**Kick-off: powered above-elbow arm, left side**

A rehabilitation clinic wants a powered prosthesis for people who have lost the left arm above the elbow. It has a motorised elbow, a wrist that turns and bends, a hand that grips, and an outer skin that passes for an arm. Muscle electrodes in the wearer's socket control it. The clinic takes 12 a year. Its fitters have a saw, a bench drill and hand tools.

**Loads and motion**
- The elbow lifts 5 kg hung at the wrist. The hand lifts 1.5 kg held in the fingers.
- Pinch between thumb and fingertips: 60 N. Flat things held sideways, as a key is: 50 N.
- The elbow bends to at least 130°, and the empty hand goes from lap to mouth within a second.
- The wearer's other hand swings the forearm about the upper arm, at least 70° each way, and it stays there.
- If power fails, the arm keeps holding. The wearer can still lower the forearm and prise the hand open.
- Nothing moves while the charger is plugged in.

**Size and mass**
- At most 2 kg without the skin.
- At most 95 mm wide at forearm and elbow, for a jacket sleeve, and 85 mm across the knuckles.
- Our tallest wearers need 305 mm from elbow axis to the face where the hand plugs in. The fitter must be able to take off at least 60 mm.

**It must fit**
- the laminated ring in the socket, made for a 70 mm collar;
- the clinic's quick-release wrist size: a plug 36 mm across and 19 mm long, parted without tools;
- the clinic's 12.8 V medical charger, with a 5.5 x 2.1 mm plug.

**Cost**
Aim for €15,000 an arm in parts and labour, tooling included.

**Making**
We have a general machine shop with welding and sheet work. Our suppliers cast, forge, mould, print, extrude, stamp, grind, cut gears, wind springs, coat metal and assemble circuit boards.

**Design reasoning**

**What the elbow has to lift**

Five kilograms at 305 mm make 15.0 N m with the forearm level. The arm adds its own weight: about 0.8 kg of forearm at 130 mm, 0.15 kg of wrist rotator at 280 mm, and 0.66 kg of wrist and hand at 380 mm, or 3.9 N m. The elbow therefore needs 19 N m when level. With the upper arm hanging, the need falls with the sine of the bend, so a drive may be weaker toward its ends.

**Getting 19 N m into a sleeve**

A reducer on the elbow axis is the obvious layout. A strain wave set for 26 N m of peak would be about 50 mm across and, with its motor, nearly as long as the 66 mm between the side plates. It would fill the elbow, where the turntable's base, the electrode lead and the release cord must pass, and it costs far more than a small screw.

I put the drive lengthwise in the forearm instead. A 35 mm brushless motor turns an 8 x 2 mm ball screw through 17 and 51 teeth. The nut's carriage pushes two steel rods onto a crank pin 22 mm from the elbow axis. The motor's 0.11 N m become 0.33 N m at the screw and 1,040 N of thrust. After about 12% of losses, 910 N act on a lever of 20.8 mm with the forearm level: 19 N m.

Each push rod is laser-cut from 3 mm steel and hollowed to clear the axle. Its waist is 5.5 mm high and lies 3 mm off the line of force. At 455 N a rod, that gives about 115 MPa.

Two springs beside the screw store energy as the arm straightens. They give about 1.4 N m when it is level, against its own 3.9 N m.

**Holding, letting go and hitting the end**

A ball screw runs back under load, so the elbow needs a lock that closes when the current goes. A spring puts a plunger into a three-armed star wheel on the motor shaft. A solenoid or the wearer's pull cord draws it out. The star wheel slips at 0.16 N m, which is 1.5 kN on the screw and 31 N m at the level elbow.

If the forearm is stopped dead, the rotor wants to run on. The screw's gear therefore slips on a bronze hub at 0.55 N m, or 1.73 kN, under the screw's static rating of 2.3 kN. Rubber buffers end the travel at 15° and 145°. At the straight end, two ribs meet the nut after 0.5 mm of rubber.

**Turning about the upper arm**

This joint is set by hand, so it needs friction and no motor. Three stacks of disc springs press with 145 N each and clamp the collar's web between two acetal washers. At a friction coefficient near 0.26 they hold 5.5 N m, and a screw with a brass pad adds more. A lug in a curved slot stops the turn at 80° each way.

**A forearm that can be sawn**

Everything fixed to the elbow stays clear of the last 70 mm of the shell and of the wrist ring behind the cut. The cells lie across the arm beside the bulkhead. The wrist rotator is a cartridge in a 54 mm ring, held by three radial screws, and the shell's bore runs deep enough to seat it anywhere along the cut. Its motor lies high, so that it passes over the elbow motor in a short arm. The fitter saws by a scale on the shell and drills three new holes.

**Wrist**

A 16 mm gear motor of 0.6 N m drives the socket through 14 and 46 teeth, for about 1.8 N m after losses. With 16 and 44 teeth it would be 1.5 N m, too little for a load held with the hand bent in. Supply and data pass through a slip ring on the axis, so the wrist may turn without end when bare. Nineteen sprung balls centre the 36 mm plug, a catch locks it, and a button with 1.6 mm of travel frees it.

For bending, 1.5 kg in the fingers lie about 92 mm from the axis: 1.4 N m, and 1.6 N m with the hand's weight. A 22 mm gear motor inside the crosswise barrel gives 2 N m. A friction clutch protects its gearbox: 600 N x 0.35 x 7.5 mm x 2 faces gives about 3 N m, and beyond that the hand folds onto its frame. Roller back-stops hold both axes without current.

**One motor, two grips**

A motor in each finger would be simple to control. To pinch with 60 N, two fingers must each give 30 N at about 75 mm, or 2.25 N m. A 10 mm gear motor of 0.02 N m at 540 rpm would need another 112 to 1, and would take 2.8 s to close.

One flat motor in the palm, with a 100 to 1 strain wave reducer, serves all fingers and the thumb. Its crank has a throw of only 7.2 mm. The thumb's pull stands near dead centre in the three-point grip, and the fingers' pull in the side grip; there force is multiplied. Turned one way it closes the three-point grip after 164°; turned the other way it closes the side grip after 163°. At 180°/s that takes 0.9 s. Steel links with ball joints pull the index and middle finger. One hardened 5 mm shaft joins these to the ring finger, and a pin carries the little finger along.

A back-stop behind the reducer keeps the grip. Its ring slips at 0.025 N m, so the wearer can prise the hand open.

**A thumb that sets itself and then rests**

The thumb swings 35° between the two grips. A 10 mm motor inside it turns a worm on a bronze sector with the pitch of a 54-tooth wheel. The worm locks itself. At either end of the swing a pin meets the end of its slot, which takes the grip's sideways force past the teeth.

**Twelve a year**

Injection moulds for shell, covers and fingers would cost thousands of euros each, spread over a dozen arms a year. These pieces are printed from nylon powder, which also allows the undercuts, bosses and motor hood inside the shell. Flat metal parts are laser-cut, and most others are milled or turned from stock. Rubber pads, a finger sleeve and the 2 mm silicone skin do need moulds; the pads are pressed in simple ones.

**Power and leads**

Three pouch cells give 11.1 V and 1,350 mAh. The elbow takes 9 A, and a 15 A fuse guards the cells. The power button cuts every drive. The charging socket breaks the button's circuit, so nothing moves on charge. One control board lies in the forearm and one in the hand, joined through the wrist by two supply and two data wires.

**Building and service**

The elbow drive's two slips are set on a gauge first. Screw, carriage, springs, motor, lock, cells and main board are then built into one drive. It joins the elbow by the crank pin, and the side plates close it. Shell, insert, lower cover and pivot caps follow, then the rotator from the wrist end. The hand is built separately and plugged in. New cells are a bench job for the fitter: the main board lies over their tray, and two of its screws lie under the shell, so caps, insert, rotator and shell come off first.

**Check against the brief**

- *5 kg at the wrist:* up to about 100° of bend with the upper arm hanging, met only if the guessed losses hold: when level, motor and springs give 20.4 N m against 19. Missed beyond that on rated torque: at 130° the need is 14.5 N m, and motor and springs give 13.4 N m. Short peaks cover it. Gears of 15 and 53 teeth would give 15.7 N m if losses stay at 12%, which must be measured. How the star wheel and its plunger clear each other with these gears has to be worked out, with the slip set anew for 1.5 kN and the lower cover hollowed to clear the larger gear. The model doesn't have this yet, and can't be released without it.
- *1.5 kg in the fingers:* met in bending, 1.6 of 2 N m. With the hand bent in by about 60°, the load stands square to the forearm, and the rotator also needs 1.6 N m: met, 1.6 of 1.8 N m.
- *Pinch of 60 N and 50 N:* to be tested. Current is cut at 70 and 60 N. On a 25 mm object I estimate 45 N at rated torque, so 60 N there needs the peak.
- *Bend to 130°:* met, 145°.
- *Lap to mouth in a second:* 130° at 260°/s take 0.5 s, or 0.6 s with gears of 15 and 53 teeth, plus starting and stopping. To be tested.
- *Forearm swing:* range met, 80° each way. That the friction holds the empty forearm's 3.9 N m is to be tested; with the upper arm raised sideways and 5 kg at the wrist it slips. That can drop the load, and it stays open: 5.5 N m stand against 19. Either the turntable gets a lock, which the model lacks, or the clinic must say whether a warning against carrying loads with the upper arm raised sideways is enough.
- *Power failure:* with the upper arm hanging, lock and back-stops hold, and the cord frees the elbow. With 5 kg held out on an almost straight arm, the lever at the crank is only 11.7 mm, and the lock is at its slipping point of about 18 N m. The forearm then sinks no further than its stop at 15°: at 20° the lever is already 13.6 mm, and lock and springs hold 22 N m against the 19 needed. Prising the hand open takes an estimated 130 N, which is a lot for a weak hand. To be tested. If it is too much, the back-stop's ring must be set to slip sooner. The hand then keeps less grip with the motor off, but at a friction coefficient of 0.5 two pads hold 1.5 kg with 15 N.
- *No motion on charge:* met.
- *Mass:* 1,810 g estimated without skin; to be weighed.
- *Width:* met from side to side at the elbow, 86 mm, or about 90 mm with the skin. Missed from top to bottom: below the elbow the skin is drawn up to 111 mm deep. The forearm is only 78 mm deep, so the mould must be made slimmer there. Met at the knuckles, 75 mm when bare and 84 mm with the skin. A skin of 88 mm would miss the 85 mm there, and knuckles and skin need only 79 mm, so its mould is narrow at that place.
- *Length:* met, 305 mm, less up to 70 mm.
- *Collar, plug and charger:* met in size, 70 mm, 36 x 19 mm and 5.5 x 2.1 mm. Three cells are full at 12.6 V, so a diode must be chosen that always takes at least 0.2 V off the charger's 12.8 V.
- *Cost:* not costed. Parts, labour and moulds have to be priced against the €15,000 before release. Printed covers, laser-cut plates, the screw drive and the single palm motor serve it.

Other weak spots remain. The fixed springs balance only part of the arm. The skin has one size, for a shortened forearm, so a full-length arm has none that fits: missed. A second mould, longer between wrist and elbow, has to be worked out. The model doesn't have it yet, and a full-length arm can't be released without it. The skin is also one piece from fingertips to upper arm. It covers the power button, the charging socket and the wrist's catch, and resists the turning wrist and the turntable. Openings must be added, and the turn and torque that it costs worked out. The thumb's housing passes the forearm's rim by only 0.8 mm in one pose. Running time is open: the boards alone may draw 1 W from 15 Wh. The energy for a day's movements has to be added up.

design.py (build123d, millimetres) builds the pieces and their assembly, and ends with product, the parts list, where each made piece names the folder of its shop programs. Its other words: bodies: what moves as one, the first standing still; joins: how the copies of a body hold; joints: a tree, each at 0 in the pose drawn; stops: copies that meet at the end of a range; loops: pins that close a linkage; couples: gears, screws, belts and cables; springs: their two ends; cables: drawn only; order: each copy with the way it comes from, and how far; show: about six seconds of the product at work; stands: false if it is held, hung or bolted down; mounted: what a wall, door or bench holds; beside: lies by the product; bends: pressed aside as the other moves; yearly: how many are made in a year; spec: the ratings, loads, sizes and flows of such a product; drives: what moves each axis; tools: tool points with their payload. Part 1 of 5:

FILE: design.py
"""Powered above-elbow prosthesis, left: turntable, elbow, two-axis wrist, hand with palm and thumb drives, and its silicone skin."""

import functools
import math
from bisect import bisect
from itertools import accumulate

from build123d import *


X, Y, Z = Vector(1, 0, 0), Vector(0, 1, 0), Vector(0, 0, 1)
CUT = Mode.SUBTRACT
LEAD_IN = 0.3  # chamfer of seats and spigots
RUN = 0.05  # play of a machined running fit, taken off the shaft
TIGHT = 0.02  # interference of a press fit
BOND = 0.04  # play of a glued seat, taken off the shaft
BEARING_FIT = 0.008  # interference of a bearing's seat
MAGNET = (4, 2)  # magnetised across its diameter
SEAM, GROOVE = 0.3, 0.4  # between printed covers, and the depth of a line on them
PITCH = {1.6: 0.35, 2: 0.4, 2.5: 0.45, 3: 0.5, 4: 0.7}
CLEAR = {1.6: 1.8, 2: 2.4, 2.5: 2.9, 3: 3.4, 4: 4.5}

# The arm as a whole: the elbow axis is the forearm's origin, and the hand lies toward -x
HEIGHT = 46  # of the elbow axis
FOREARM = 305
FLEXION, FLEXION_MIN, FLEXION_MAX = 70, 15, 145
TURNTABLE_RANGE = 80

# Turntable and elbow ball: z runs up the upper arm from the elbow axis
COLLAR_D, COLLAR_LOW, COLLAR_TOP = 70, 21, 42
COLLAR_AHEAD = 7  # of the elbow axis
COLLAR_BORE, COLLAR_STEP, COLLAR_WEB = 66, 36, 25
COLLAR_GROOVES, COLLAR_GROOVE_W = (24.5, 27.5, 30.5), 1.2
COLLAR_SLIT, COLLAR_SLIT_X, COLLAR_SLIT_DEPTH = 2.3, 6, 10
HUB_D, HUB_LOW, POST_D, POST_BUSH = 35, 14, 25, (28, 10)  # the bush's outside and length
BASE_D, BASE_LOW, BASE_TOP = 54, 9, 20
LOWER_WASHER, UPPER_WASHER, WASHER_T = (54, 35.4), (63.5, 45), 1  # outside and bore
TOP_PLATE_D, TOP_PLATE_T = 62, 3
TOP_SCREW_R, TOP_SCREW_ANGLES = 9, (0, 100, 260)
STOP_R, STOP_W, STOP_H, STOP_ANGLE, STOP_PLAY = 20, 4, 4, 7, 0.3  # the lug on the collar
TOP_SCREW = (4, 6, 7, 3)  # shoulder and its length, head and its height
TOP_SPRING, TOP_SPRINGS = (8, 4.2, 0.4, 0.5), 3  # disc spring: outside, bore, thickness, fitted height. Each stack presses with 145 N
TOP_PLATE_Z = COLLAR_WEB + WASHER_T
POST_TOP = TOP_PLATE_Z + TOP_PLATE_T + TOP_SPRINGS * TOP_SPRING[3] - TOP_SCREW[1]
LEAD_HOLE_X, LEAD_HOLE_D = -4, 7  # its liner passes the electrode lead's moulded plug
BASE_SCREWS = [(x, y) for x in (-20, 20) for y in (-8, 8)]
BASE_SCREW_Z, BLOCK_TOP = 14.5, 10
FRICTION_ANGLE, FRICTION_Z = 222, 16.5
BALL_R, BALL_FLAT, BALL_WALL, BALL_SEAM_X, BALL_SEAM_Z = 31, 31.7, 2, 10, 16.5
BALL_ROWS = [(0, -33, 31, -34, 34, 2.5, 0), (10, -38, 30, -34, 34, 2.2, 0), (20.7, -41.5, 27.5, -34.5, 34.5, 2, 0)]
BALL_CAP_ROWS = [(-BALL_R, -32, 31, -34, 34, 2.5, 0), (-SEAM / 2, -33, 31, -34, 34, 2.5, 0)]
BALL_SCREWS, BALL_SCREW_Z = [(-11, -26), (-11, 26)], -3
BLOCK_W = 24  # crank block
CRANK_R, CRANK_BEHIND, CRANK_PIN_D, CRANK_PIN_L = 22, 27, 5, 34.6  # dead centre lies 25 degrees beyond full extension
CLIP_Y, CRANK_CLIP = 15.5, (4, 9, 0.7)  # DIN 6799: groove, outside, thickness
CLIP_GROOVE = (CRANK_CLIP[0], CRANK_CLIP[2] + 0.1)
AXLE_D, AXLE_END_D, AXLE_JOURNAL, AXLE_END, MAGNET_SEAT = 10, 8, 7.96, 36, 0.5

# Elbow drive
ROD_L, ROD_T, ROD_Y, ROD_KNEE, ROD_WAIST, ROD_EYE_R = 79, 3, 12.3, (58, -5), 16, 4.5
PLATE_Y, PLATE_T = 33, 3
SCREW_Z, SCREW_LEAD = -29, 2
GUIDE_Y, GUIDE_D = 21.5, 5
YOKE_X, YOKE_T = -46, 6
FIXED_BEARING, FLOATING_BEARING = (6, 17, 9), (4, 8, 3)
AXLE_BUSH = (10, 4, 15, 1)  # outside, length, flange and its thickness
AXLE_END_PLAY = 0.3  # of the axle between the flanges of its two bushes
AXLE_SHOULDER = PLATE_Y - AXLE_BUSH[3] - AXLE_END_PLAY / 2
GUIDE_BUSH = (5, 8, 8)
BULKHEAD_X, BULKHEAD_T, RETAINER_Y = -129, 11, 11
RETAINER_T, EXTENSION_BUFFER_T, FLEXION_BUFFER_T = 5, 5, 3  # the ball nut and the carriage run onto rubber at the ends of the elbow's range
OVERRUN = 3.5  # degrees that the flexion buffer gives
HARD_STOP, BUFFER_GIVES = (6, 7.1), 0.5  # two ribs on the retainer, half width and inner edge: the ball nut meets them 2 degrees into the extension buffer
MOTOR_PLATE_X, MOTOR_PLATE_T = -147, 5
FRAME_LOW, FRAME_TOP = -39, 5
CARRIAGE_L, CARRIAGE_PIN, CARRIAGE_PIN_D = 14, 10, 4
NUT_D, NUT_FLANGE = 14, 4
NUT_HOLES = [(y * 9.1, z * 5.25) for y in (-1, 1) for z in (-1, 1)]
ELBOW_MODULE, ELBOW_PINION, ELBOW_GEAR = 0.4, 17, 51
MOTOR_Z = SCREW_Z + ELBOW_MODULE * (ELBOW_PINION + ELBOW_GEAR) / 2
MOTOR_D, MOTOR_L, MOTOR_SHAFT, MOTOR_FLAT, MOTOR_PILOT, MOTOR_PCD = 35, 23, 3, 1, 10, 22
MOTOR_SCREWS = [(MOTOR_PCD / 2 * math.cos(math.radians(a)), MOTOR_PCD / 2 * math.sin(math.radians(a))) for a in (60, 180, 300)]
HOOD_GAP, HOOD_WALL, HOOD_VENT, HOOD_VENTS = 1.2, 1.2, (1.2, 16), 7  # a hood in the shell keeps the slack leads off the motor's bell; its slots are narrower than any lead
SCREW_NUT = (6, 0.75, 10, 3)  # thread, pitch, across flats, height
GEAR_X, GEAR_FACE, GEAR_HUB, GEAR_HUB_D, PINION_L = -134, 4, 3, 9, 5
# The screw gear slips on its hub at 0.55 N m, so that the rotor runs on when the forearm is stopped dead. The nut is set on a gauge, and then locked. Heights run from the gear's face toward the bearing
GEAR_BORE, GEAR_FLATS, GEAR_FLANGE, GEAR_HUB_END = 10, 8.4, (13, 1.5), -2.6
GEAR_RECESS, GEAR_WASHER_D, GEAR_WASHER_T = (17, 1.5), 16.4, 1  # the recess keeps washer and spring clear of the star wheel
GEAR_SPRING = (16, 8.2, 0.6, 0.8)  # disc spring: outside, bore, thickness, fitted height; 330 N
GEAR_WASHER_Z = GEAR_RECESS[1] - GEAR_WASHER_T
GEAR_NUT_Z = GEAR_WASHER_Z - GEAR_SPRING[3]
GEAR_THREAD_END, GEAR_FLATS_END = GEAR_NUT_Z + 0.1, GEAR_RECESS[1] + 0.3
SCREW_TAIL = GEAR_X + GEAR_HUB_END - SCREW_NUT[3] - 0.8 - BULKHEAD_X - BULKHEAD_T  # from the screw's shoulder
SPACERS = [(-22.5, -0.5), (22.5, -0.5)]
SHELL_SCREWS, SHELL_LUG = [(-22, -7), (22, -7)], 5.5
PLATE_SCREWS = [(YOKE_X + YOKE_T / 2, -17.5), (YOKE_X + YOKE_T / 2, -24.5), (BULKHEAD_X + 4.2, -4.4), (BULKHEAD_X + 7.2, -11.4)]
PLATE_DOWELS, PLATE_DOWEL = [(BULKHEAD_X + BULKHEAD_T / 2, z) for z in (1.4, -17.2)], (4, 10)  # they carry the thrust of the ball screw and of the hard stop
DOWEL_SEAT, DOWEL_SLOT = PLATE_DOWEL[0] + 0.02, 0.4  # in the side plates. The upper seat is a slot, so much longer in line with the lower one: both dowels go in, and both take the thrust
TONGUE_X, TONGUE_Z, TONGUE_T = -13, 5.5, 2.2
COVER_SCREWS = [(x, y) for x in (YOKE_X + YOKE_T / 2, BULKHEAD_X + BULKHEAD_T / 2) for y in (-12.3, 12.3)]
LOCK_X, LOCK_T, LOCK_D, LOCK_ROOT, LOCK_ARMS, LOCK_ARM_W, LOCK_STROKE = -138.5, 3, 15, 10.4, 3, 3.5, 2.5  # a star wheel, between whose arms the plunger drops even at speed
SLIP_SLEEVE, SLIP_FLAT, SLIP_FLANGE, SLIP_WASHER_T = 5, 1.9, (10, 1), 1  # the flat keys the washer, so that slipping doesn't turn the nut
SLIP_NUT = (5, 0.5, 8, 2.5)  # thread, pitch, across flats, height. It is turned until the star wheel slips at 0.16 N m on a gauge, which is 1.5 kN on the ball screw, and then locked
SLIP_SPRING, SLIP_SPRINGS = (10, 5.2, 0.4, 0.58), 3  # disc springs in series: outside, bore, thickness, fitted height; 130 N, and 12 N more for a twelfth of a turn
SLIP_NUT_Z = -SLIP_WASHER_T - SLIP_SPRINGS * SLIP_SPRING[3]  # from the star wheel
SLIP_HUB_END = -5.6
LOCK_SPRING, LOCK_SPRING_L = (4.7, 0.25, 2.5, 5.5), 4.3  # outside, wire, coils, free length: it puts the plunger in when the current goes, with 0.67 N falling to 0.22 N
SOLENOID_Y, SOLENOID_FRAME, SOLENOID_AXIS, SOLENOID_STEEL = 12.7, (20, 12, 11), 6.3, 1  # open frame: length, width, height; the plunger's height over its base
SOLENOID_SCREWS = [SOLENOID_Y + SOLENOID_FRAME[0] / 2 + side * 5 for side in (-1, 1)]
PLUNGER_D, PLUNGER_L, PLUNGER_PIN, PLUNGER_CLIP = 4, 18.8, (1.5, 5.8), (3.2, 7, 0.6)  # the release cord is crimped to the pin; DIN 6799: groove, outside, thickness
PLUNGER_X, CORD_EYE_Y, CORD_EYE_R = LOCK_X + LOCK_T / 2, 33.1, 3.3
SOLENOID_SEAT = PLUNGER_X - SOLENOID_AXIS - MOTOR_PLATE_X  # what its pocket leaves of the motor plate
SPRING_D, SPRING_WIRE, SPRING_COILS, SPRING_FREE = 12, 1.2, 22, 106
SPRING_GUIDE = (9, 33, 1.2)  # outside, length, thickness of the flange
MAIN_BOARD = (-158, -94, 22, 15)  # from x, to x, half width, underside
MAIN_BOARD_SCREWS = [(x, y) for x in (BULKHEAD_X + BULKHEAD_T / 2, MOTOR_PLATE_X + MOTOR_PLATE_T / 2) for y in (-18, 18)]
MAIN_PLUGS = {"cells": (-153, -6), "rotator": (-152.5, 5.4), "hand": (-152.5, 10), "data": (-152.5, 14.2), "turn": (-152.5, 17.8), "motor": (-134, -18), "halls": (-112, -18.5), "lock": (-135, 18.5), "angle": (-114, 18.5),
              "electrodes": (-102, 18.5), "panel": (-100, 2)}
BOARD_T = 1.6
PHASE_PITCH = 4.6
SOLDERED = {"motor": (3, PHASE_PITCH, 0, 1.6), "cells": (2, 6, 90, 1.9), "hand": (2, 4.6, 0, 1.1), "rotator": (2, 4.6, 0, 1.1), "data": (2, 3.6, 0, 0.6), "turn": (2, 3.6, 0, 0.6)}  # wires: count, pitch, angle of the row, hole
CELL, CELL_FOAM = (52, 34, 9), 4  # soft foam over the stack lets it swell by a tenth
TRAY_X, TRAY_Z, TRAY_WALL, TRAY_SCREWS = BULKHEAD_X + BULKHEAD_T, -19.4, 1.4, [(-30.3, -7.9), (30.3, -7.9)]  # the cells lie across the arm, clear of the part of the shell that is cut to length
CELL_PLAY = 0.4  # at each long edge
TRAY = (CELL[1] + 2 * CELL_PLAY + 2 * TRAY_WALL, CELL[0] / 2 + 0.3 + TRAY_WALL, 3 * CELL[2] + CELL_FOAM + 2 * TRAY_WALL)  # length, half width, height
BATTERY_BOARD, BATTERY_BOARD_Z = (50, 14, 3), -11
BATTERY_PLUG, BATTERY_PLUG_X, BATTERY_PLUG_Z = (21, 10.2, 5.2), -111, 9  # XT30
PANEL_Z, PANEL_T, BUTTON_STROKE = 4, 3.5, 1.5
PANEL = {"switch": (-167, 34, 12, 14), "charger": (-187, 31, 8, 10)}  # on the inner flank: x, y of the face, thread, flats of the nut

# Forearm: rows are x, y from and to, z from and to, fullness above and below, widest line
SHELL_END_R = 29
FOREARM_ROWS = [(-FOREARM, -SHELL_END_R, SHELL_END_R, -SHELL_END_R, SHELL_END_R, (2, 2), 0), (-260, -29, 29, -29, 29, (2, 2), 0), (-210, -30, 30, -30, 29, (2, 2), 0), (-185, -32, 32, -33, 29, (2.1, 2.2), -1),
                (-155, -37, 37, -40, 29, (2.3, 2.7), -3), (-128, -40, 40, -43, 30, (2.5, 2.9), -4), (-95, -42, 42, -45, 33, (2.7, 2.9), -4), (-62, -43, 43, -46, 30, (3, 3), -4),
                (-35, -43, 43, -45, 23, (3.3, 3.2), -4), (-18, -42, 42, -42, 16, (3.5, 3.4), -4), (-8, -42, 42, -39, 14, (3.5, 3.6), -4), (0, -41, 41, -33, 13, (3.5, 4), -4)]
SHELL_WALL = 2.4
INSERT_EDGE = [(-139, 36), (-135, 29.5), (-122, 19.5), (-107, 12), (-86, 4), (-65, -2), (-36, -9), (-10, -13.5)]
COVER_EDGE = [(-153, -48), (-149, -39), (-135, -35.5), (-99, -33), (-56, -28.5), (4, -23)]
SCOOP = [(12, 36.8), (44, 36.8), (70, 30), (90, 19), (100, 8)]  # radii along the upper arm at full flexion
SCOOP_WALL, SCOOP_END, SCOOP_FLOOR, FORK_Y = 1.6, -47, 60, 36.2
CAP_D, CAP_ARM, CAP_ARM_W, CAP_ARM_R, CAP_Y, CAP_ROOM = 29, 17, 22, 45, 43, 4
SCALE_FROM, SCALE_TICKS, SCALE_STEP, SCALE_ANGLE = -300, 24, 5, 32
TRIM = 70  # the most that the fitter cuts off, at the long mark; he then drills the seat screws' holes anew
SCOOP_SEAM_X, SCOOP_SEAMS = -60, (22, 30)  # the lines of the scoop's lid: across it, and along it on each side

# Rotator: z runs from the wrist face into the forearm
RING_D, RING_L = 54, 34
ROTATOR_BEARING = (40, 50, 6)
ROTATOR_BEARINGS = (2, 16)
SOCKET_L, SOCKET_SPIGOT, DISC_T = 22, 10, 1
ROTATOR_MODULE, ROTATOR_PINION, ROTATOR_GEAR, ROTATOR_FACE = 0.5, 14, 46, 4
ROTATOR_OFFSET = ROTATOR_MODULE * (ROTATOR_PINION + ROTATOR_GEAR) / 2
ROTATOR_PLATE_Z, ROTATOR_PLATE_T, ROTATOR_PLATE_D = 29, 4, 51
GEAR_SCREW_R, KEY_R, RING_SCREW_ANGLES, ROTATOR_SCREW_R = 7.6, 11, (30, 150, 270), 6.5
SLIP_RING_D, COAX_D, RING_SCREW_Z, ROTATOR_PILOT = 10, 6, 31, 7
PINION_BUSH = (3, 6, 4)
SEAT_SCREW_Z, SEAT_SCREW_ANGLES = 12, (65, 0, 295)  # screws in place of glue let the rotator come out at the wrist
ROTATOR_CLOCK, WRIST_CONNECTOR = 90, (22, 12, 8)  # the motor lies on top, and passes over the elbow's in a short forearm
GROOVE_R, GROOVE_RAMP, GROOVE_Z = 19.3, 35, (2.45, 3.25, 5.25)  # the balls leave by the ramp, and the catch holds behind the square step

# Wrist: the flexion axis is the hand's origin, +y is the palm's side and +z the thumb's
WRIST = 32  # from the flexion axis to the wrist face
PLUG_D, PLUG_RING, PLUG_L, NECK_L = 36, 8, 19, 13
DETENTS, DETENT_Z, DETENT_D, DETENT_L, DETENT_OUT = 20, 3.5, 3, 4, 0.5
CATCH_T, CATCH_IN, CATCH_BUTTON, CATCH_STROKE, CATCH_TAB = 3, 10, (-8, -2.6, 19), 1.6, (6, 2)
CATCH_SLOT = (CATCH_T + 0.3, CATCH_IN - CATCH_STROKE - 0.2)  # width and floor
RAMP_R = PLUG_D / 2 + (GROOVE_Z[1] - GROOVE_Z[0]) * math.tan(math.radians(GROOVE_RAMP))
CATCH_SPRING, CATCH_SPRING_L, CATCH_SPRING_AT = (3, 0.4, 7, 9.5), 7.5, (5.5, 0.5)  # outside, wire, coils, free length; its seat
NOSE_SCREW_R, NOSE_SCREW_ANGLES, PLUG_BORE, PLUG_PILOT = 9.5, (60, 180, 300), 8, 12
LINER_D, PLUG_WAY_Z = 4, -5.75  # cable holes are lined with nylon tube
PLUG_SCREWS = [(y, z) for y in (-7, 7) for z in (-9.5, 9.5)]
FRAME_BASE, FRAME_W, FRAME_IN, FRAME_OUT, FRAME_LIP = 13.5, 25, 22.5, 26.5, (9, 16, 2)
FRAME_STOP = (13.1, 10.7)  # the rib that stops flexion: its face and its inner edge
FRAME_NOTCH = (14.5, 14, 1)  # in the back of the frame: from x, half length, depth
BARREL_R, BARREL_H, BARREL_FACE, BARREL_TONGUE = 13, 22, -13, -18.5
BARREL_WINDOW, BARREL_STEP = (0, 8, -19, -2), 0.5
FLEXOR_D, FLEXOR_L, FLEXOR_Z, FLEXOR_SCREW_R, FLEXOR_HEX = 22, 33, 15.5, 9, 5
FLEXOR_HEX_PLAY = 0.15  # taken off the shaft. Medium retaining compound fills it, so the hexagon has no backlash
DRIVE_HUB_D, DRIVE_HUB_SHOULDER, DRIVE_HUB_FLANGE, STUB_D = 8, 9.4, (22.3, 23.8), 18.5  # the flange runs in the frame's arm between these heights
# The flexor's shaft is held by a friction clutch. Its nut is turned until the hand slips at 3 N m, the gearbox's peak, and then locked
CLUTCH_D, CLUTCH_BORE, CLUTCH_FLATS, CLUTCH_T, LINING_T = 18, 12, 9, 1, 0.5
CLUTCH_SPRING, CLUTCH_NUT = (16, 8.2, 0.9, 1.1), (8, 0.5, 11, 2)  # disc spring: outside, bore, thickness, fitted height, 600 N; nut: thread, pitch, outside, height
CLUTCH_TAIL, CLUTCH_SCREWS = 11, [(16, -2.5), (16, 2.5)]  # the plate's tail lies in a slot of the frame
CLUTCH_PLATE_Z = DRIVE_HUB_FLANGE[1] + LINING_T
CLUTCH_WASHER_Z = CLUTCH_PLATE_Z + CLUTCH_T + LINING_T
CLUTCH_NUT_Z = CLUTCH_WASHER_Z + CLUTCH_T + CLUTCH_SPRING[3]
DRIVE_HUB_ENDS = (BARREL_H - 4.5, CLUTCH_NUT_Z + CLUTCH_NUT[3])
UPPER_BEARING, LOWER_BEARING, SENSOR_D = (8, 12, 3.5), (17, 23, 4), 14
UPPER_BEARING_SEAT = UPPER_BEARING[1] + 0.02  # the bearing comes pressed on the drive hub, and slides in with retaining compound
STUB_PLAY = 0.02  # the stub slides through the frame into the lower bearing with retaining compound: neither the bearing's balls nor the frame's arm take a press's force
BARREL_SCREWS = [(-16, z) for z in (17, 4.5, -8)]
WRIST_COVER_Z, WRIST_COVER_SCREWS = 31, [(16, -8.5), (16, 8.5)]

# Palm drive: levels along y
PALM_X = -38
CAN_D, CAN_BACK, CAN_SEAT, CAN_SPIGOT = 46, -23, -10, 43
CAN_SCREW_R, CAN_SCREW_ANGLES = 26, (55, 140, 222, 262)
RING_R = 26
CHASSIS_REBATE, CHASSIS_HOLES, CHASSIS_HOLE_D = 1.5, [(-73, 12.5), (-67, -18.5), (-64.5, -20.5)], 1.6  # the step along the barrel, and the small holes between the forks
STATOR_D, STATOR_BORE, STATOR_STACK, STATOR_Y, ROTOR_BORE, ROTOR_CUP = 40, 25.5, 3, -19.5, 17, 12
BACKSTOP, BACKSTOP_Y, CARRIER_Y, CARRIER_T, CARRIER_WAY, PALM_LEAD_ANGLE = (12, 16, 4), -13.6, -13.3, 4, (14, 10), 290  # hub, outside and width: the motor turns it either way, and the load neither
CARRIER_LIP = (17.6, 14, 0.6)  # outside, bore, thickness: it keeps the back-stop's ring in
# A sprung shoe holds the back-stop's ring, and its screw is set on a gauge to slip at 0.025 N m. That keeps the 70 N grip, and about 130 N prises the hand open without power
SHOE, SHOE_ANGLE, SHOE_SPRING, SHOE_SPRING_L, SHOE_SCREW, SHOE_THREAD = (2.05, 3), 45 - PALM_LEAD_ANGLE, (1.9, 0.35, 8, 6.4), 5, (2.5, 3), 5.5  # shoe and screw: diameter, length; spring: outside, wire, coils, free length, 7 N
SPLINE_D, SPLINE_W, SPLINE_PCD, SPLINE_Y, CUP_L, CUP_PCD = 30, 4, 25.5, -2.3, 9, 9
PALM_BEARING, PALM_BEARING_Y, ROTOR_BEARING, ROTOR_BEARING_Y = (25, 37, 7), 2.2, (3, 6, 2.5), -21
DISC_D, DISC_Y, CRANK_MAGNET = 28, 10.7, (34, 1.2)  # the ring magnet tells the crank's angle to the hand board
FINGER_CRANK, FINGER_CRANK_ANGLE = 7.2, 140  # an eccentric
THUMB_CRANK, THUMB_CRANK_ANGLE = 7.2, 110  # a pin on the eccentric; in the three-point grip it stands near dead centre while the fingers close
GRIP_CLOSED, GRIP_OVER = (-164, 163), 8  # the crank's angle where the three-point grip and the side grip touch, and its travel beyond
CRANK_RANGE = (GRIP_CLOSED[0] - GRIP_OVER, GRIP_CLOSED[1] + GRIP_OVER)
ROCKER_BEARING, ROCKER_Y, ROCKER_T, ROCKER_D = (12, 21, 5), 11, 6.4, 24
ROCKER_ARM, ROCKER_EAR, ROCKER_SET, ROCKER_ANGLES = 17.6, 3, 25, {"index": 90, "middle": 180}  # its two forks stand either side of the pull, which they halve in both closed grips
THUMB_BALL, THUMB_BALL_D, THUMB_BALL_Y = (4, 12, 5), 8, 20.2  # spherical plain bearing GE 4
THUMB_EYE_D, THUMB_EYE_T, THUMB_LINK_FLAT = 14.4, 3, 15  # the link runs level over the rocker
EYE_D, EYE_BORE, EYE_T, EYE_BLEND, EYE_LAND, EYE_ROOM = 10.4, 8, 2.2, 3, 1.5, 5.7  # the links' eyes, and the radius that is kept clear round them
PIVOT_BALL_D, PIVOT_BALL_W, ROCKER_BALL_W, PIVOT_PIN_D = 7, 6, 3.5, 2.5  # each ball lies in a fork, on a hardened pin in double shear
STRAP = (47, 8, 0.8, 6, -39)  # length, width, thickness, offset from the middle, angle
PATCH = (15, 10, 0.6, (4.5, -12.5), -68)
HAND_BOARD = (-60, -20, -38, -20.5)  # x from and to, z from and to
HAND_BOARD_SCREWS = [(-56.3, -26.2), (-32.5, -24.2)]
HAND_PLUGS = {"bus": (-24.6, -30.1), "flexor": (-34.3, -29.9), "thumb": (-47.6, -29.9), "angle": (-56, -35.2), "halls": (-46.3, -36), "palm": (-37.2, -35.1)}
FLEXOR_WAY, FLEXOR_WAY_D = (2, -14), 7  # the flexor's lead is plugged in through the barrel's wall
PALM_COVER_Y, PALM_COVER_WALL, PALM_COVER_OUT, PALM_COVER_FOOT, PILLAR_D, PILLAR_FOOT = 26, 1.4, -15, (-71, -67.5, 4.5, 8.5), 6.2, 2.8

# Fingers: rows run along a line that leans toward the palm from the knuckle
CHASSIS_BACK, CHASSIS_PALM, PRONG_PALM, KNUCKLE_Y, PRONG, PRONG_END = -2, 9.2, 7.5, 3, 2.2, 4.5
KNUCKLE_D, FINGER_LEAN = 3, 28
KNUCKLE_BAR_D, KNUCKLE_BAR_L, KNUCKLE_BAR_PLAY, KNUCKLE_BAR_SLOT = 5, 61, 0.03, (1.3, 0.8)  # one hardened shaft joins index, middle and ring finger, and crosses the gap between the forks; a slot in its end turns it to the cross pins
JOURNAL_D, JOURNAL_FLANGE = 6.5, (8.5, 0.5)  # flanged bushes, pressed into the prongs
CROSS_PIN, CROSS_PIN_Z = (2, 10), 2  # it keys each of the three to the shaft, and keeps the shaft in
KNUCKLES = {"index": (-82, 24, 13), "middle": (-82, -2, 13), "ring": (-82, -20.5, 11), "little": (-70, -35, 11)}  # x, z, width of the fork
FINGER_ROWS = {
    "index": [(-8, -7, 8, -8, 8, 2.6, 0), (4, -7, 10, -8, 8, 2.6, 0), (22, -2, 14, -7, 9, 2.4, 1), (44, 0, 15, -4, 12, 2.3, 4), (63, -3, 11, -1, 14, 2.3, 6), (82, -8, 5, 1, 16, 2.2, 8)],
    "middle": [(-8, -7, 7, -7, 7, 2.6, 0), (4, -7, 9, -7, 8, 2.6, 0), (22, -2, 13, -4, 11, 2.4, 3), (44, 0, 14, -3, 12, 2.3, 4), (66, -2, 10, 1, 15, 2.3, 8), (87, -8, 3, 4, 17, 2.2, 10)],
    "ring": [(-7, -7, 7, -7, 7, 2.6, 0), (4, -7, 9, -7, 7, 2.6, 0), (22, -2, 14, -7, 8, 2.4, 0), (44, 0, 15, -7, 9, 2.3, 1), (65, -3, 11, -6, 10, 2.3, 2), (85, -8, 5, -5, 10, 2.2, 2)],
    "little": [(-7, -7, 7, -7, 5, 2.6, -1), (4, -6, 9, -7, 5, 2.6, -1), (18, -2, 13, -9, 5, 2.6, -2), (36, -1, 13, -11, 4, 2.4, -3), (54, -3, 10, -10, 3, 2.3, -3), (72, -7, 4, -9, 3, 2.2, -3)]}
FINGER_TIP, FINGER_ROOT, SLEEVE_WALL, SLEEVE_GRIP = 7, 10, 1.5, 0.05
LEVER_R, LEVER_ANGLE, LEVER_HUB, LEVER_CHEEK, LEVER_FLOOR, LEVER_Z, LEVER_TANG = 10.5, 125, 9, 2, 3.8, -5.9, (-2.5, 1.4)  # a fork, with a tang that runs into the finger between two heights
LEVER_T = PIVOT_BALL_W + 2 * RUN + 2 * LEVER_CHEEK
TIE_PIN, TIE_D = (17, 2), 2.5  # along and across the finger
PAD_L, PAD_ROOT, PAD_TIP = 34, 2, 0.6  # the rubber pads: length, depth at the root, and how far the tip lies off the finger's middle

# Thumb: the cradle's x is the closing axis, and its z points to the palm's side
CRADLE_OUT, CRADLE_TILT, CRADLE_Y, CRADLE_OPEN = 29, 18, 6, 30
CRADLE_HALF, CRADLE_SLOT, LUG_T, CRADLE_PIN_D = 9.5, 3.1, 3.3, 3
CRADLE_LEVER, CRADLE_LEVER_ANGLE = 9.5, 15
CRADLE_FOOT, LUG_END = (-12.5, -4.9, 12), 3.2  # the seat of the sector: x from and to, y to
SWING_AT, SWING_REST, SWING_RANGE, SWING_PIN = (0, 2.5, -10.5), 13, 35, 4
SWING_STOP_R, SWING_STOP_D, SWING_STOP_PLAY = 8, 2.5, 0.2  # each grip is taken with the thumb on one of these stops, which carries its force past the worm
WORM_MODULE, SECTOR_TEETH, SECTOR_T, WORM_D, WORM_L, WORM_CHAMFER = 0.5, 54, 5, 7, 9, 0.8
SECTOR_SCREWS, SECTOR_DOWELS, SECTOR_DOWEL_D = [(-7.7, 0.9), (-7.7, 6.7)], [(-10.1, 3.8), (-7.2, -2.9)], 2
LID_T, LID_SCREW, THUMB_STRIP = 1, (20.6, 7), (15, 3.5, (17.6, 10.5), 61)  # the strip's length, width, middle and angle
WORM_PHASE = 159  # turns the worm into mesh
CHEEK = SECTOR_T / 2 + 2.6  # half the worm housing's thickness
WORM_X = (WORM_MODULE * SECTOR_TEETH + WORM_D) / 2
HELICAL_MODULE, HELICAL_TEETH, HELICAL_W, WORM_SHAFT_D = 0.4, 12, 4, 2.5
THUMB_Y, THUMB_Z = 19.5, HELICAL_MODULE * HELICAL_TEETH / math.cos(math.radians(45))
THUMB_MOTOR_X, THUMB_MOTOR_D, THUMB_MOTOR_L, THUMB_SPIGOT, THUMB_ROOT, THUMB_SPIGOT_END = 23, 10, 35, 13, 27, 41
# In the three-point grip with the wrist bent in, the worm housing's corner passes the forearm's rim: it is rounded, and stepped on the palm's side
HOUSING_CORNER, RIM_STEP_KNEE, RIM_STEP_ANGLE, RIM_STEP_Z = 7, (15.5, 21.5), 45, 2.2
THUMB_ROWS = [(THUMB_ROOT, -11, 10, -10, 10, 2.3, 0), (42, -9, 10, -9, 9, 2.3, 0), (58, -10, 10, -9, 10, 2.3, 0), (79, -8, 9, -7.5, 11.5, 2.6, 2.5)]
THUMB_PAD, THUMB_PAD_ANGLE = ((45, 7.8), (50, 6.4), (63, 6.4), (70, -4), (85, -4)), 22  # its seat, along the thumb and off its axis, and its lean toward the index: it wraps the tip

# Skin: x runs from its wrist to the upper arm, y toward the thumb
SKIN_WALL, SKIN_AT = 2, (-325, 150, 129)
SKIN_ROWS = [(-109, -35, 49, -12, 12, 3, 0), (-79, -35, 49, -16, 16, 2.8, 0), (-58, -37, 47, -20, 20, 2.6, 0), (-36, -36, 41, -23, 23, 2.4, 0), (-14, -32, 33, -24, 24, 2.2, 0), (6, -31, 32, -25, 25, 2.1, 0),
             (36, -38, 33, -28, 28, 2, 0), (79, -45, 38, -32, 32, 2, 0), (122, -52, 45, -37, 37, 2, 0), (166, -54, 49, -40, 40, 2, 0), (210, -55, 52, -42, 42, 2, 0), (234, -57, 54, -43, 43, 2, 0),
             (255, -45, 57, -42, 42, 2, 0), (281, -39, 66, -41, 41, 2, 0), (317, -20, 79, -38, 38, 2, 0), (360, -1, 96, -36, 36, 2, 0)]
SKIN_FINGERS = [[(-147, 53, 72, -8, 8, 2.1, 0), (-135, 47, 69, -9, 9, 2.1, 0), (-122, 39, 63, -10, 10, 2.1, 0), (-104, 32, 55, -10, 10, 2.1, 0), (-82, 26, 46, -9, 9, 2.1, 0)],
                [(-166, 33, 52, -8, 8, 2.1, 0), (-154, 25, 48, -9, 9, 2.1, 0), (-137, 14, 38, -10, 10, 2.1, 0), (-119, 8, 31, -10, 10, 2.1, 0), (-82, 4, 23, -9, 9, 2.1, 0)],
                [(-168, 0, 18, -8, 8, 2.1, 0), (-156, -4, 16, -9, 9, 2.1, 0), (-137, -12, 9, -10, 10, 2.1, 0), (-115, -16, 5, -10, 10, 2.1, 0), (-82, -14, 2, -9, 9, 2.1, 0)],
                [(-147, -36, -19, -7, 7, 2.1, 0), (-132, -38, -20, -8, 8, 2.1, 0), (-115, -40, -20, -9, 9, 2.1, 0), (-99, -36, -18, -9, 9, 2.1, 0), (-80, -31, -16, -8, 8, 2.1, 0)]]
SKIN_THUMB = [(22, -12, 20, -12, 12, 2.1, 0), (54, -23, 24, -16, 16, 2.1, 0), (76, -29, 13, -14, 14, 2.1, 0), (92, -27, 0, -12, 12, 2.1, 0), (112, -21, 5, -11, 11, 2.1, 0), (139, -13, 8, -9, 9, 2.1, 0)]
NAIL = (12, 10, 0.5)  # length, width, depth
NAILS = [(-138, 59, -22), (-157, 38, -26), (-159, 7, -14), (-138, -28, -5), (-89, 94, -35)]  # x, y, angle
SKIN_THUMB_ANGLE, SKIN_HEM, SKIN_HEM_ANGLE = 135, (336, 39), 25


# Sculpted bodies

def section(x, y0, y1, z0, z1, n, mid):
    """The outline across X at x: y0 to y1 wide at height mid, z0 to z1 high. n, above and below: 2 an ellipse, 3 full, 6 nearly square."""
    y, half, edges = (y0 + y1) / 2, (y1 - y0) / 2, []
    for high, power in zip((z1 - mid, z0 - mid), n):
        turns = [k * math.pi / 400 for k in range(401)]
        rise = [abs(math.sin(t)) ** (2 / power) if 0 < k < 400 else 0 for k, t in enumerate(turns)]
        fine = [Vector(x, y + half * math.copysign(abs(math.cos(t)) ** (2 / power), math.cos(t)), mid + high * r) for t, r in zip(turns, rise)]
        run = [0, *accumulate((b - a).length for a, b in zip(fine, fine[1:]))]
        spots = [(bisect(run, s := run[-1] * k / 12) - 1, s) for k in range(1, 12)]
        points = [fine[0], *(fine[i] + (fine[i + 1] - fine[i]) * ((s - run[i]) / (run[i + 1] - run[i])) for i, s in spots), fine[-1]]
        ways = [Vector(0, 0, way * high).normalized() * (run[-1] / 12) for way in (1, -1)]
        edges.append(Edge.make_spline(points, ways, parameters=list(range(13)), scale=False))
    return Wire(edges)


def rounded(s, depth, how):
    """Rows that close the end s over depth: a "dome", or a barrel about "y"."""
    x, y0, y1, z0, z1, n, mid = s
    y, out = (y0 + y1) / 2, []
    for f in (0.12, 0.2, 0.3, 0.4, 0.5, 0.6, 0.7, 0.8, 0.87, 0.93, 0.97, 0.99, 1):
        fy = f if how == "dome" else 1
        out.append((x + depth * (1 - math.sqrt(1 - f * f)), y + (y0 - y) * fy, y + (y1 - y) * fy, mid + (z0 - mid) * f, mid + (z1 - mid) * f, n, mid))
    return out


def even(rows):
    """Rows at even steps, on curves that pass through the given ones and never overshoot them: a loft through uneven sections bulges."""
    flat = [(*r[:5], *(r[5] if isinstance(r[5], tuple) else (r[5], r[5])), r[6]) for r in rows]
    steps = [math.hypot(b[0] - a[0], max(abs(v - u) for u, v in zip(a[1:5], b[1:5]))) for a, b in zip(flat, flat[1:])]
    rates = [[(v - u) / h for u, v in zip(a, b)] for a, b, h in zip(flat, flat[1:], steps)]
    slopes = [rates[0], *([2 * p * q / (p + q) if p * q > 0 else 0 for p, q in zip(a, b)] for a, b in zip(rates, rates[1:])), rates[-1]]
    out, count = [], 40 if sum(steps) < 400 else 60
    for i in range(count):
        s, k = i * sum(steps) / (count - 1), 0
        while k < len(steps) - 1 and s > steps[k]:
            s, k = s - steps[k], k + 1
        t, h = s / steps[k], steps[k]
        r = [(1 + 2 * t) * (1 - t) ** 2 * a + t * (1 - t) ** 2 * h * p + t * t * (3 - 2 * t) * b + t * t * (t - 1) * h * q for a, b, p, q in zip(flat[k], flat[k + 1], slopes[k], slopes[k + 1])]
        out.append((*r[:5], (r[5], r[6]), r[7]))
    return out


def laid(rows, wall, start, end, past):
    """The rows, drawn in by wall, with their ends closed."""
    if wall:
        slope = lambda k, i: (rows[min(k + 1, len(rows) - 1)][i] - rows[max(k - 1, 0)][i]) / (rows[min(k + 1, len(rows) - 1)][0] - rows[max(k - 1, 0)][0])
        rows = [(r[0], *(r[i] + wall * math.hypot(1, slope(k, i)) * (1 if i % 2 else -1) for i in range(1, 5)), *r[5:]) for k, r in enumerate(rows)]
    for way, how in ((1, start), (-1, end)):
        first, rest = (rows[0], rows[1:]) if way > 0 else (rows[-1], rows[-2::-1])
        first = (first[0] + way * (wall if how else -past * bool(wall)), *first[1:])
        dy, dz = ((rest[0][i] + rest[0][i + 1] - first[i] - first[i + 1]) / 2 / (rest[0][0] - first[0]) for i in (1, 3))
        closing = [(r[0], *(v + dy * (r[0] - first[0]) for v in r[1:3]), *(v + dz * (r[0] - first[0]) for v in r[3:5]), r[5], r[6] + dz * (r[0] - first[0]))
                   for r in rounded(first, way * max(how[0] - wall, 1), how[1])] if how else [first]
        rows = (closing + rest)[::way]
    return even(rows)


def body(rows, wall=0.0, start=None, end=None, past=1.0, at=Plane.XY):
    """A smooth solid along X through rows (x, y0, y1, z0, z1, n, mid). start, end: (depth, "dome" or "y") closes that end.
    With wall: the room inside, which runs past an open end. at: where X, Y and Z lie."""
    return Solid.make_loft([at * section(*r) for r in laid(rows, wall, start, end, past)])


# Sketches and features

def sin(angle):
    return math.sin(math.radians(angle))


def cos(angle):
    return math.cos(math.radians(angle))


def polar(r, angle, about=(0, 0)):
    return about[0] + r * cos(angle), about[1] + r * sin(angle)


def frame(at, z, x=None):
    return Plane(origin=at, z_dir=z, x_dir=x).location


def outline(*corners):
    """A face through corners (u, v) or (u, v, radius)."""
    face = Face(Wire.make_polygon([(c[0], c[1], 0) for c in corners]))
    for u, v, r in (c for c in corners if len(c) > 2):
        face = face.fillet_2d(r, [min(face.vertices(), key=lambda p: math.hypot(p.X - u, p.Y - v))])
    return face


def oblong(u0, u1, v0, v1, r=0):
    return outline(*[(u, v, r) if r else (u, v) for u, v in ((u0, v0), (u1, v0), (u1, v1), (u0, v1))])


def disc(d, at=(0, 0)):
    return Face(Wire.make_circle(d / 2, Plane((at[0], at[1], 0))))


def belt(*wheels):
    """The face inside a belt that runs anticlockwise round wheels (u, v, radius); it runs outside those with a negative radius."""
    runs = []
    for (u0, v0, r0), (u1, v1, r1) in zip(wheels, wheels[1:] + wheels[:1]):
        side = math.degrees(math.atan2(v1 - v0, u1 - u0) - math.acos((r0 - r1) / math.hypot(u1 - u0, v1 - v0)))
        runs.append((polar(r0, side, (u0, v0)), polar(r1, side, (u1, v1)), side))
    edges = []
    for (u, v, r), before, run in zip(wheels, runs[-1:] + runs[:-1], runs):
        wrap = (run[2] - before[2]) % 360 - 360 * (r < 0)
        if r:
            edges.append(Edge.make_three_point_arc(before[1], polar(r, before[2] + wrap / 2, (u, v)), run[0]))
        edges.append(Edge.make_line(run[0], run[1]))
    return Face(Wire(edges))


def arc_slot(r, width, start, end):
    a, b, half = r + width / 2, r - width / 2, (start + end) / 2
    return Face(Wire([Edge.make_three_point_arc(polar(a, start), polar(a, half), polar(a, end)), Edge.make_three_point_arc(polar(a, end), polar(width / 2, end + 90, polar(r, end)), polar(b, end)),
                      Edge.make_three_point_arc(polar(b, end), polar(b, half), polar(b, start)), Edge.make_three_point_arc(polar(b, start), polar(width / 2, start - 90, polar(r, start)), polar(a, start))]))


def teeth(module, count, helix=0, backlash=0.04):
    """Involute teeth of 20 degrees square to the tooth, drawn in the plane of rotation, one tooth on +x."""
    r, pressure = module * count / 2 / cos(helix), math.atan(math.tan(math.radians(20)) / cos(helix))
    base, tip, root = r * math.cos(pressure), r + module, r - 1.25 * module
    involute = lambda a: math.tan(a) - a
    half = lambda q: math.degrees(math.pi / 2 / count - backlash / 2 / r + involute(pressure) - involute(math.acos(min(base / q, 1))))
    radii = [max(base, root) + (tip - max(base, root)) * k / 3 for k in range(4)]
    edges = []
    for k in range(count):
        a, b = 360 * k / count, 360 * (k + 1) / count
        edges += [Edge.make_spline([Vector(polar(q, a + side * half(q))) for q in radii]) for side in (-1, 1)]
        edges += [Edge.make_line(polar(root, a + side * half(base)), polar(base, a + side * half(base))) for side in (-1, 1) if base > root]
        edges.append(Edge.make_three_point_arc(*(polar(tip, a + side * half(tip)) for side in (-1, 0, 1))))
        edges.append(Edge.make_three_point_arc(polar(root, a + half(root)), polar(root, (a + b) / 2), polar(root, b - half(root))))
    return Face(Wire(edges))


def along_x(sketch, x0, x1, mode=Mode.ADD):
    """Extrudes a sketch drawn in y and z."""
    extrude(Plane.YZ.offset(x0) * sketch, x1 - x0, dir=X, mode=mode)


def along_y(sketch, y0, y1, mode=Mode.ADD):
    """Extrudes a sketch drawn in x and z."""
    extrude(Plane.XZ.offset(-y0) * sketch, y1 - y0, dir=Y, mode=mode)


def along_z(sketch, z0, z1, mode=Mode.ADD):
    extrude(Plane.XY.offset(z0) * sketch, z1 - z0, dir=Z, mode=mode)


def turned(*profile, at=(0, 0, 0), way=Z, mode=Mode.ADD):
    """Revolves a profile of (radius, height) or (radius, height, fillet) about the line through at."""
    revolve(frame(at, way) * (Plane.XZ * outline(*profile)), Axis(at, way), mode=mode)


def hole(at, way, d, depth, lead=0.0):
    """A flat-bottomed hole or seat, with a lead-in chamfer."""
    mouth = [(d / 2 + lead, 0), (d / 2, lead)] if lead else [(d / 2, 0)]
    turned((0, 0), *mouth, (d / 2, depth), (0, depth), at=at, way=way, mode=CUT)


def tapped(at, way, d, depth):
    """A blind thread, drilled two pitches deeper."""
    core, end = (d - PITCH[d]) / 2, depth + 2 * PITCH[d]
    turned((0, 0), (d / 2, 0), (d / 2, depth), (core, depth), (core, end), (0, end + 0.6 * core), at=at, way=way, mode=CUT)


def countersunk(at, way, d, depth, sunk=0.0):
    """For ISO 10642."""
    rim = 1.12 * d + sunk
    hole(at, way, CLEAR[d], depth, rim - CLEAR[d] / 2)


def counterbored(at, way, d, depth, head_d, head_depth):
    hole(at, way, CLEAR[d], depth)
    hole(at, way, head_d, head_depth)


def tube(d, bore, z0, z1, lead=0.0):
    """A ring about z, with chamfers outside."""
    outside = [(d / 2 - lead, z0), (d / 2, z0 + lead), (d / 2, z1 - lead), (d / 2 - lead, z1)] if lead else [(d / 2, z0), (d / 2, z1)]
    turned((bore / 2, z0), *outside, (bore / 2, z1))


def flatted(d):
    """A motor shaft with its flat toward +x."""
    return disc(d) & oblong(-d, MOTOR_FLAT + (d - MOTOR_SHAFT) / 2, -d, d)


def hexagon(af):
    return outline(*[polar(af / 2 / cos(30), a) for a in range(30, 390, 60)])


def largest(shape):
    return max(shape.solids(), key=lambda s: s.volume)


# Where the links lie

ARM = Pos(0, 0, HEIGHT)
UPPER = ARM * Rot(0, 90 - FLEXION, 0)
TURNTABLE = UPPER * Pos(-COLLAR_AHEAD, 0, 0)
ROTATOR = ARM * frame((-FOREARM, 0, 0), X, Y)
HAND = ARM * Pos(-FOREARM - WRIST, 0, 0)
PALM = HAND * frame((PALM_X, 0, 0), Y, X)  # the palm drive's z is the hand's y
CRADLE_AT = polar(CRADLE_OUT, 90 - CRADLE_TILT, (PALM_X, 0))
CLOSING_AXIS = Vector(-cos(CRADLE_TILT), 0, sin(CRADLE_TILT))
CRADLE = HAND * frame((CRADLE_AT[0], CRADLE_Y, CRADLE_AT[1]), Y, CLOSING_AXIS) * Rot(CRADLE_OPEN, 0, 0)
THUMB = CRADLE * Pos(*SWING_AT) * Rot(0, 0, SWING_REST)
FINGER = {name: HAND * Pos(x, KNUCKLE_Y, z) * Rot(0, 0, 180 - FINGER_LEAN) for name, (x, z, _) in KNUCKLES.items()}


def point(place, x=0.0, y=0.0, z=0.0):
    return (place * Pos(x, y, z)).position


def way(place, direction):
    return point(place, *direction) - place.position


def in_hand(place, x=0.0, y=0.0, z=0.0):
    return point(place, x, y, z) - HAND.position


def carriage_at(flexion):
    """x of the carriage's face toward the wrist."""
    x, z = polar(CRANK_R, CRANK_BEHIND + flexion - 180)
    return x - math.sqrt(ROD_L ** 2 - (z - SCREW_Z) ** 2) - CARRIAGE_PIN


CRANK_PIN = polar(CRANK_R, CRANK_BEHIND - 90)
CARRIAGE_X = carriage_at(FLEXION)

ROD_FROM, ROD_TO = point(ARM, CARRIAGE_X + CARRIAGE_PIN, 0, SCREW_Z), point(UPPER, CRANK_PIN[0], 0, CRANK_PIN[1])
SPRING_L = CARRIAGE_X - MOTOR_PLATE_X - MOTOR_PLATE_T - SPRING_GUIDE[2]
FINGER_POST = polar(FINGER_CRANK, FINGER_CRANK_ANGLE, (PALM_X, 0))
THUMB_POST = polar(THUMB_CRANK, THUMB_CRANK_ANGLE, (PALM_X, 0))
LEVER_SET = LEVER_ANGLE + FINGER_LEAN - 180
LEVER_TIP = polar(LEVER_R, LEVER_SET)
LEVER = {name: place * Rot(0, 0, LEVER_SET) for name, place in FINGER.items()}  # x runs to the ball, and the cross pin lies along y
KEYED = ("index", "middle", "ring")
KNUCKLE_BAR_TOP = KNUCKLES["index"][1] + KNUCKLES["index"][2] / 2 + PRONG
ROCKER = HAND * Pos(FINGER_POST[0], ROCKER_Y, FINGER_POST[1]) * Rot(0, -ROCKER_SET, 0)
ROCKER_EARS = {name: polar(ROCKER_ARM, angle) for name, angle in ROCKER_ANGLES.items()}
CRADLE_TIP = polar(CRADLE_LEVER, CRADLE_LEVER_ANGLE)
# The balls at each link's two ends, in the hand
LINK_ENDS = {name: (in_hand(ROCKER, x, ROCKER_T / 2, z), in_hand(LEVER[name], LEVER_R, 0, LEVER_Z + LEVER_T / 2)) for name, (x, z) in ROCKER_EARS.items()}
LINK_ENDS["thumb"] = (Vector(THUMB_POST[0], THUMB_BALL_Y, THUMB_POST[1]), in_hand(CRADLE, 0, *CRADLE_TIP))
# A link's y is the axis of its crank end, and its z the axis of its other end
LINK = {name: HAND * (frame(a, -CLOSING_AXIS, CLOSING_AXIS.cross(Y)) if name == "thumb" else frame(a, (a - b).cross(Y), a - b)) for name, (a, b) in LINK_ENDS.items()}


# Forearm covers

@functools.cache
def forearm_body(wall=0.0):
    return body(FOREARM_ROWS, wall)


@functools.cache
def forearm_wall():
    return forearm_body() - forearm_body(SHELL_WALL)


def beyond_edge(edge, lift, far):
    """The side view of all that lies between a seam and the height far."""
    line = [Vector(x, z + lift) for x, z in edge]
    corners = [line[-1], Vector(20, line[-1].Y), Vector(20, far), Vector(line[0].X, far), line[0]]
    return Face(Wire([Edge.make_spline(line), *(Edge.make_line(a, b) for a, b in zip(corners, corners[1:]))]))


def scoop(wall, mode):
    """The room that the collar takes at full flexion. Its floor has a flat over the cells"""
    place = Rot(0, 90 - FLEXION_MAX - OVERRUN / 2, 0) * Pos(-COLLAR_AHEAD, 0, 0)
    rim = [Vector(r + wall, 0, z) for z, r in SCOOP]
    corners = [rim[-1], Vector(0, 0, rim[-1].Z), Vector(0, 0, rim[0].Z), rim[0], rim[1]]
    side = Face(Wire([Edge.make_spline(rim[1:], [Z, rim[-1] - rim[-2]]), *(Edge.make_line(a, b) for a, b in zip(corners, corners[1:]))]))
    floor = Plane((TRAY_X + TRAY[0], 0, TRAY_Z + TRAY[2]), z_dir=(sin(SCOOP_FLOOR), 0, cos(SCOOP_FLOOR))).offset(SCOOP_WALL - wall)
    add(Solid.revolve(place * side, 360, Axis(place.position, way(place, Z))).split(floor), mode=mode)


def insert_end(gap):
    """The rounded end of the insert's cheek, which the cap's arm follows."""
    return disc(2 * (CAP_ARM_R - gap), (-CAP_ARM - CAP_ARM_R, 0))


def cap_outline(gap):
    return disc(CAP_D + 2 * gap) + (oblong(-CAP_ARM - 2, 0, -CAP_ARM_W / 2 - gap, CAP_ARM_W / 2 + gap) - insert_end(gap))


def tongues(sketch, z):
    """The tabs under the pivot caps that are screwed to the side plates."""
    for side in (-1, 1):
        face = side * (PLATE_Y + PLATE_T)
        along_y(sketch, face, face + side * TONGUE_T)
        hole((TONGUE_X, face, z), Y * side, CLEAR[2.5], TONGUE_T)


def make_forearm_shell():
    with BuildPart() as lugs:
        for y, z in SHELL_SCREWS:
            along_x(oblong(math.copysign(18.5, y), math.copysign(40, y), z - 5, z + 3.3), MOTOR_PLATE_X - SHELL_LUG, MOTOR_PLATE_X)
            along_z(outline(*[(MOTOR_PLATE_X - SHELL_LUG - u, math.copysign(v, y)) for u, v in ((0, 26), (0, 40), (20, 40), (20, 32))]), z - 5, z + 3.3)
        along_x(oblong(CORD_EYE_Y, 40, MOTOR_Z - 2.6, MOTOR_Z + 2 * CORD_EYE_R + 2.6), PLUNGER_X - 3, PLUNGER_X + 3)  # turns the release cord
        for side in (-1, 1):  # roots of the tongues
            along_y(oblong(-26, -11, -21, -14.5), side * (PLATE_Y + PLATE_T), side * CAP_Y)
        add(forearm_body(SHELL_WALL / 2), mode=Mode.INTERSECT)
    with BuildPart() as hood:
        room, end = MOTOR_D + 2 * HOOD_GAP, MOTOR_PLATE_X - MOTOR_L - HOOD_GAP
        along_x(disc(room + 2 * HOOD_WALL, (0, MOTOR_Z)) + oblong(-room / 2 - HOOD_WALL, room / 2 + HOOD_WALL, -50, MOTOR_Z), end - HOOD_WALL, MOTOR_PLATE_X - SHELL_LUG + 1)
        along_x(disc(room, (0, MOTOR_Z)) + oblong(-room / 2, room / 2, -50, MOTOR_Z), end, MOTOR_PLATE_X, CUT)
        with Locations(frame((end, 0, MOTOR_Z), X, Y)), GridLocations(3 * HOOD_VENT[0], 0, HOOD_VENTS, 1):
            Box(*HOOD_VENT, 4 * HOOD_WALL, mode=CUT)
        add(forearm_body(SHELL_WALL / 3), mode=Mode.INTERSECT)
    with BuildPart() as shell:
        add(forearm_wall())
        add(lugs.part)
        add(hood.part)
        for x, y, d, flats in PANEL.values():
            along_y(disc(d + 7, (x, PANEL_Z)), y - PANEL_T, y)
            hole((x, y, PANEL_Z), Y, d + 4, 5)
            hole((x, y - PANEL_T, PANEL_Z), -Y, flats / cos(30) + 0.8, 5)
            hole((x, y, PANEL_Z), -Y, d + 0.3, PANEL_T)
        along_y(beyond_edge(INSERT_EDGE, 0, 60), -50, 50, CUT)
        along_y(beyond_edge(COVER_EDGE, 0, -60), -50, 50, CUT)
        along_y(cap_outline(SEAM), -50, 50, CUT)
        along_y(oblong(SCOOP_END, 5, -30, 0), -PLATE_Y - PLATE_T, PLATE_Y + PLATE_T, CUT)
        tongues(outline((-19, -17), (-11.5, -17), (-9, -8), (-9, -1.8), (-19, -1.8)), -TONGUE_Z)
        hole((-FOREARM, 0, 0), X, RING_D + 0.2, RING_L + TRIM, 0.4)  # seat of the wrist ring, 54 mm, wherever the shell is cut
        for y, z in SHELL_SCREWS:
            hole((MOTOR_PLATE_X, y, z), -X, CLEAR[3], SHELL_LUG)
        with Locations(frame((PLUNGER_X, CORD_EYE_Y, MOTOR_Z + CORD_EYE_R), X, Z)):
            Torus(CORD_EYE_R, 0.9, mode=CUT)
        for angle in SEAT_SCREW_ANGLES:
            countersunk((SEAT_SCREW_Z - FOREARM, *polar(SHELL_END_R + 0.3, angle)), (0, *polar(-1, angle)), 2.5, 3, 0.3)
        with Locations(Rot(SCALE_ANGLE, 0, 0) * Pos(SCALE_FROM, 0, SHELL_END_R + 0.7)):  # the scale by which the shell is cut to length
            Box((SCALE_TICKS - 1) * SCALE_STEP, 0.6, 2, align=(Align.MIN, Align.CENTER, Align.CENTER), mode=CUT)
            for k in range(SCALE_TICKS):
                with Locations((k * SCALE_STEP, 0, 0)):
                    Box(0.8, 4 if k % 2 else 8, 2, mode=CUT)
        with Locations(Rot(SCALE_ANGLE + 12, 0, 0) * Pos(TRIM - FOREARM, 0, SHELL_END_R + 0.7)):
            Box(1.2, 8, 2, mode=CUT)
    return shell.part


def make_forearm_insert():
    with BuildPart() as liner:
        scoop(SCOOP_WALL, Mode.ADD)
        add(forearm_body(SHELL_WALL / 2), mode=Mode.INTERSECT)
        along_y(oblong(SCOOP_END, 30, -60, 60), -50, 50, CUT)
        for side in (-1, 1):  # room for the side plates and the push rods
            along_y(oblong(-100, 0, -40, 5), side * (PLATE_Y - SEAM), side * 50, CUT)
            along_y(oblong(-62, 0, -40, -14), side * (ROD_Y - 1), side * (ROD_Y + ROD_T + 1), CUT)
        along_y(oblong(SCOOP_END - 7, 0, -40, -14), -ROD_Y, ROD_Y, CUT)  # and for the carriage
    with BuildPart() as seams:
        along_z(oblong(SCOOP_SEAM_X - SEAM, SCOOP_SEAM_X + SEAM, -FORK_Y, FORK_Y), -30, 40)
        for y in (*SCOOP_SEAMS, *(-y for y in SCOOP_SEAMS)):
            along_z(oblong(SCOOP_SEAM_X, SCOOP_END, y - SEAM, y + SEAM), -30, 40)
        scoop(GROOVE, Mode.INTERSECT)
    with BuildPart() as insert:
        add(forearm_wall())
        along_y(beyond_edge(INSERT_EDGE, SEAM, 60), -50, 50, Mode.INTERSECT)
        add(liner.part)
        for side in (-1, 1):  # roots of the tongues
            along_y(oblong(-23, -CAP_ARM, 1.8, 7), side * FORK_Y, side * (CAP_Y - 2.6))
        scoop(0, CUT)
        add(seams.part, mode=CUT)
        along_y(oblong(SCOOP_END + 3, 5, -30, 60), -FORK_Y, FORK_Y, CUT)
        along_y(oblong(-30, 5, -30, 25) - insert_end(SEAM), -50, 50, CUT)
        tongues(outline((-19, 1.8), (-9, 1.8), (-9, 9), (-17, 9), (-19, 6.5)), TONGUE_Z)
        along_y(outline((-140, 24.9), (-126, 24.9), (-126, 28.6), (-130, 28.6), (-130, 26.5), (-140, 26.5)), -5, 5)  # lip under the shell
    return insert.part


def make_lower_cover():
    with BuildPart() as inside:
        for x, y in COVER_SCREWS:
            along_z(disc(8, (x, y)), FRAME_LOW - 10, FRAME_LOW)
        add(forearm_body(SHELL_WALL / 2), mode=Mode.INTERSECT)
    with BuildPart() as cover:
        add(forearm_wall())
        along_y(beyond_edge(COVER_EDGE, -SEAM, -60), -50, 50, Mode.INTERSECT)
        add(inside.part)
        turned((0, -27), (BALL_R - 4, -27), (BALL_R + 2.2, -14, 20), (BALL_R + 2.2, 14, 20), (BALL_R - 4, 27), (0, 27), way=Y, mode=CUT)  # room for the ball
        for x, y in COVER_SCREWS:
            counterbored((x, y, FRAME_LOW - 12), Z, 2.5, 12, 5.2, 10.2)
    return cover.part


def make_pivot_cap():
    high, room = CAP_Y - PLATE_Y - PLATE_T, CAP_ROOM
    with BuildPart() as cap:
        turned((0, 0), (CAP_D / 2, 0), (CAP_D / 2, high - 2.5, 1.5), (CAP_D / 2 - 4, high, 6), (0, high))
        along_z(oblong(-CAP_ARM - 2, -4, -CAP_ARM_W / 2, CAP_ARM_W / 2) - insert_end(0), 0, high - 1.4)
        along_z(disc(CAP_D - 6), 0, room, CUT)
        along_z(oblong(-CAP_ARM - 2, -8.5, -CAP_D, CAP_D), 0, TONGUE_T + SEAM, CUT)
        along_z(oblong(-CAP_ARM, -8.5, -8.6, 8.6) - insert_end(-1), 0, room, CUT)
    return cap.part


# Elbow ball

UPRIGHT = Plane((0, 0, 0), x_dir=Z, z_dir=Y)
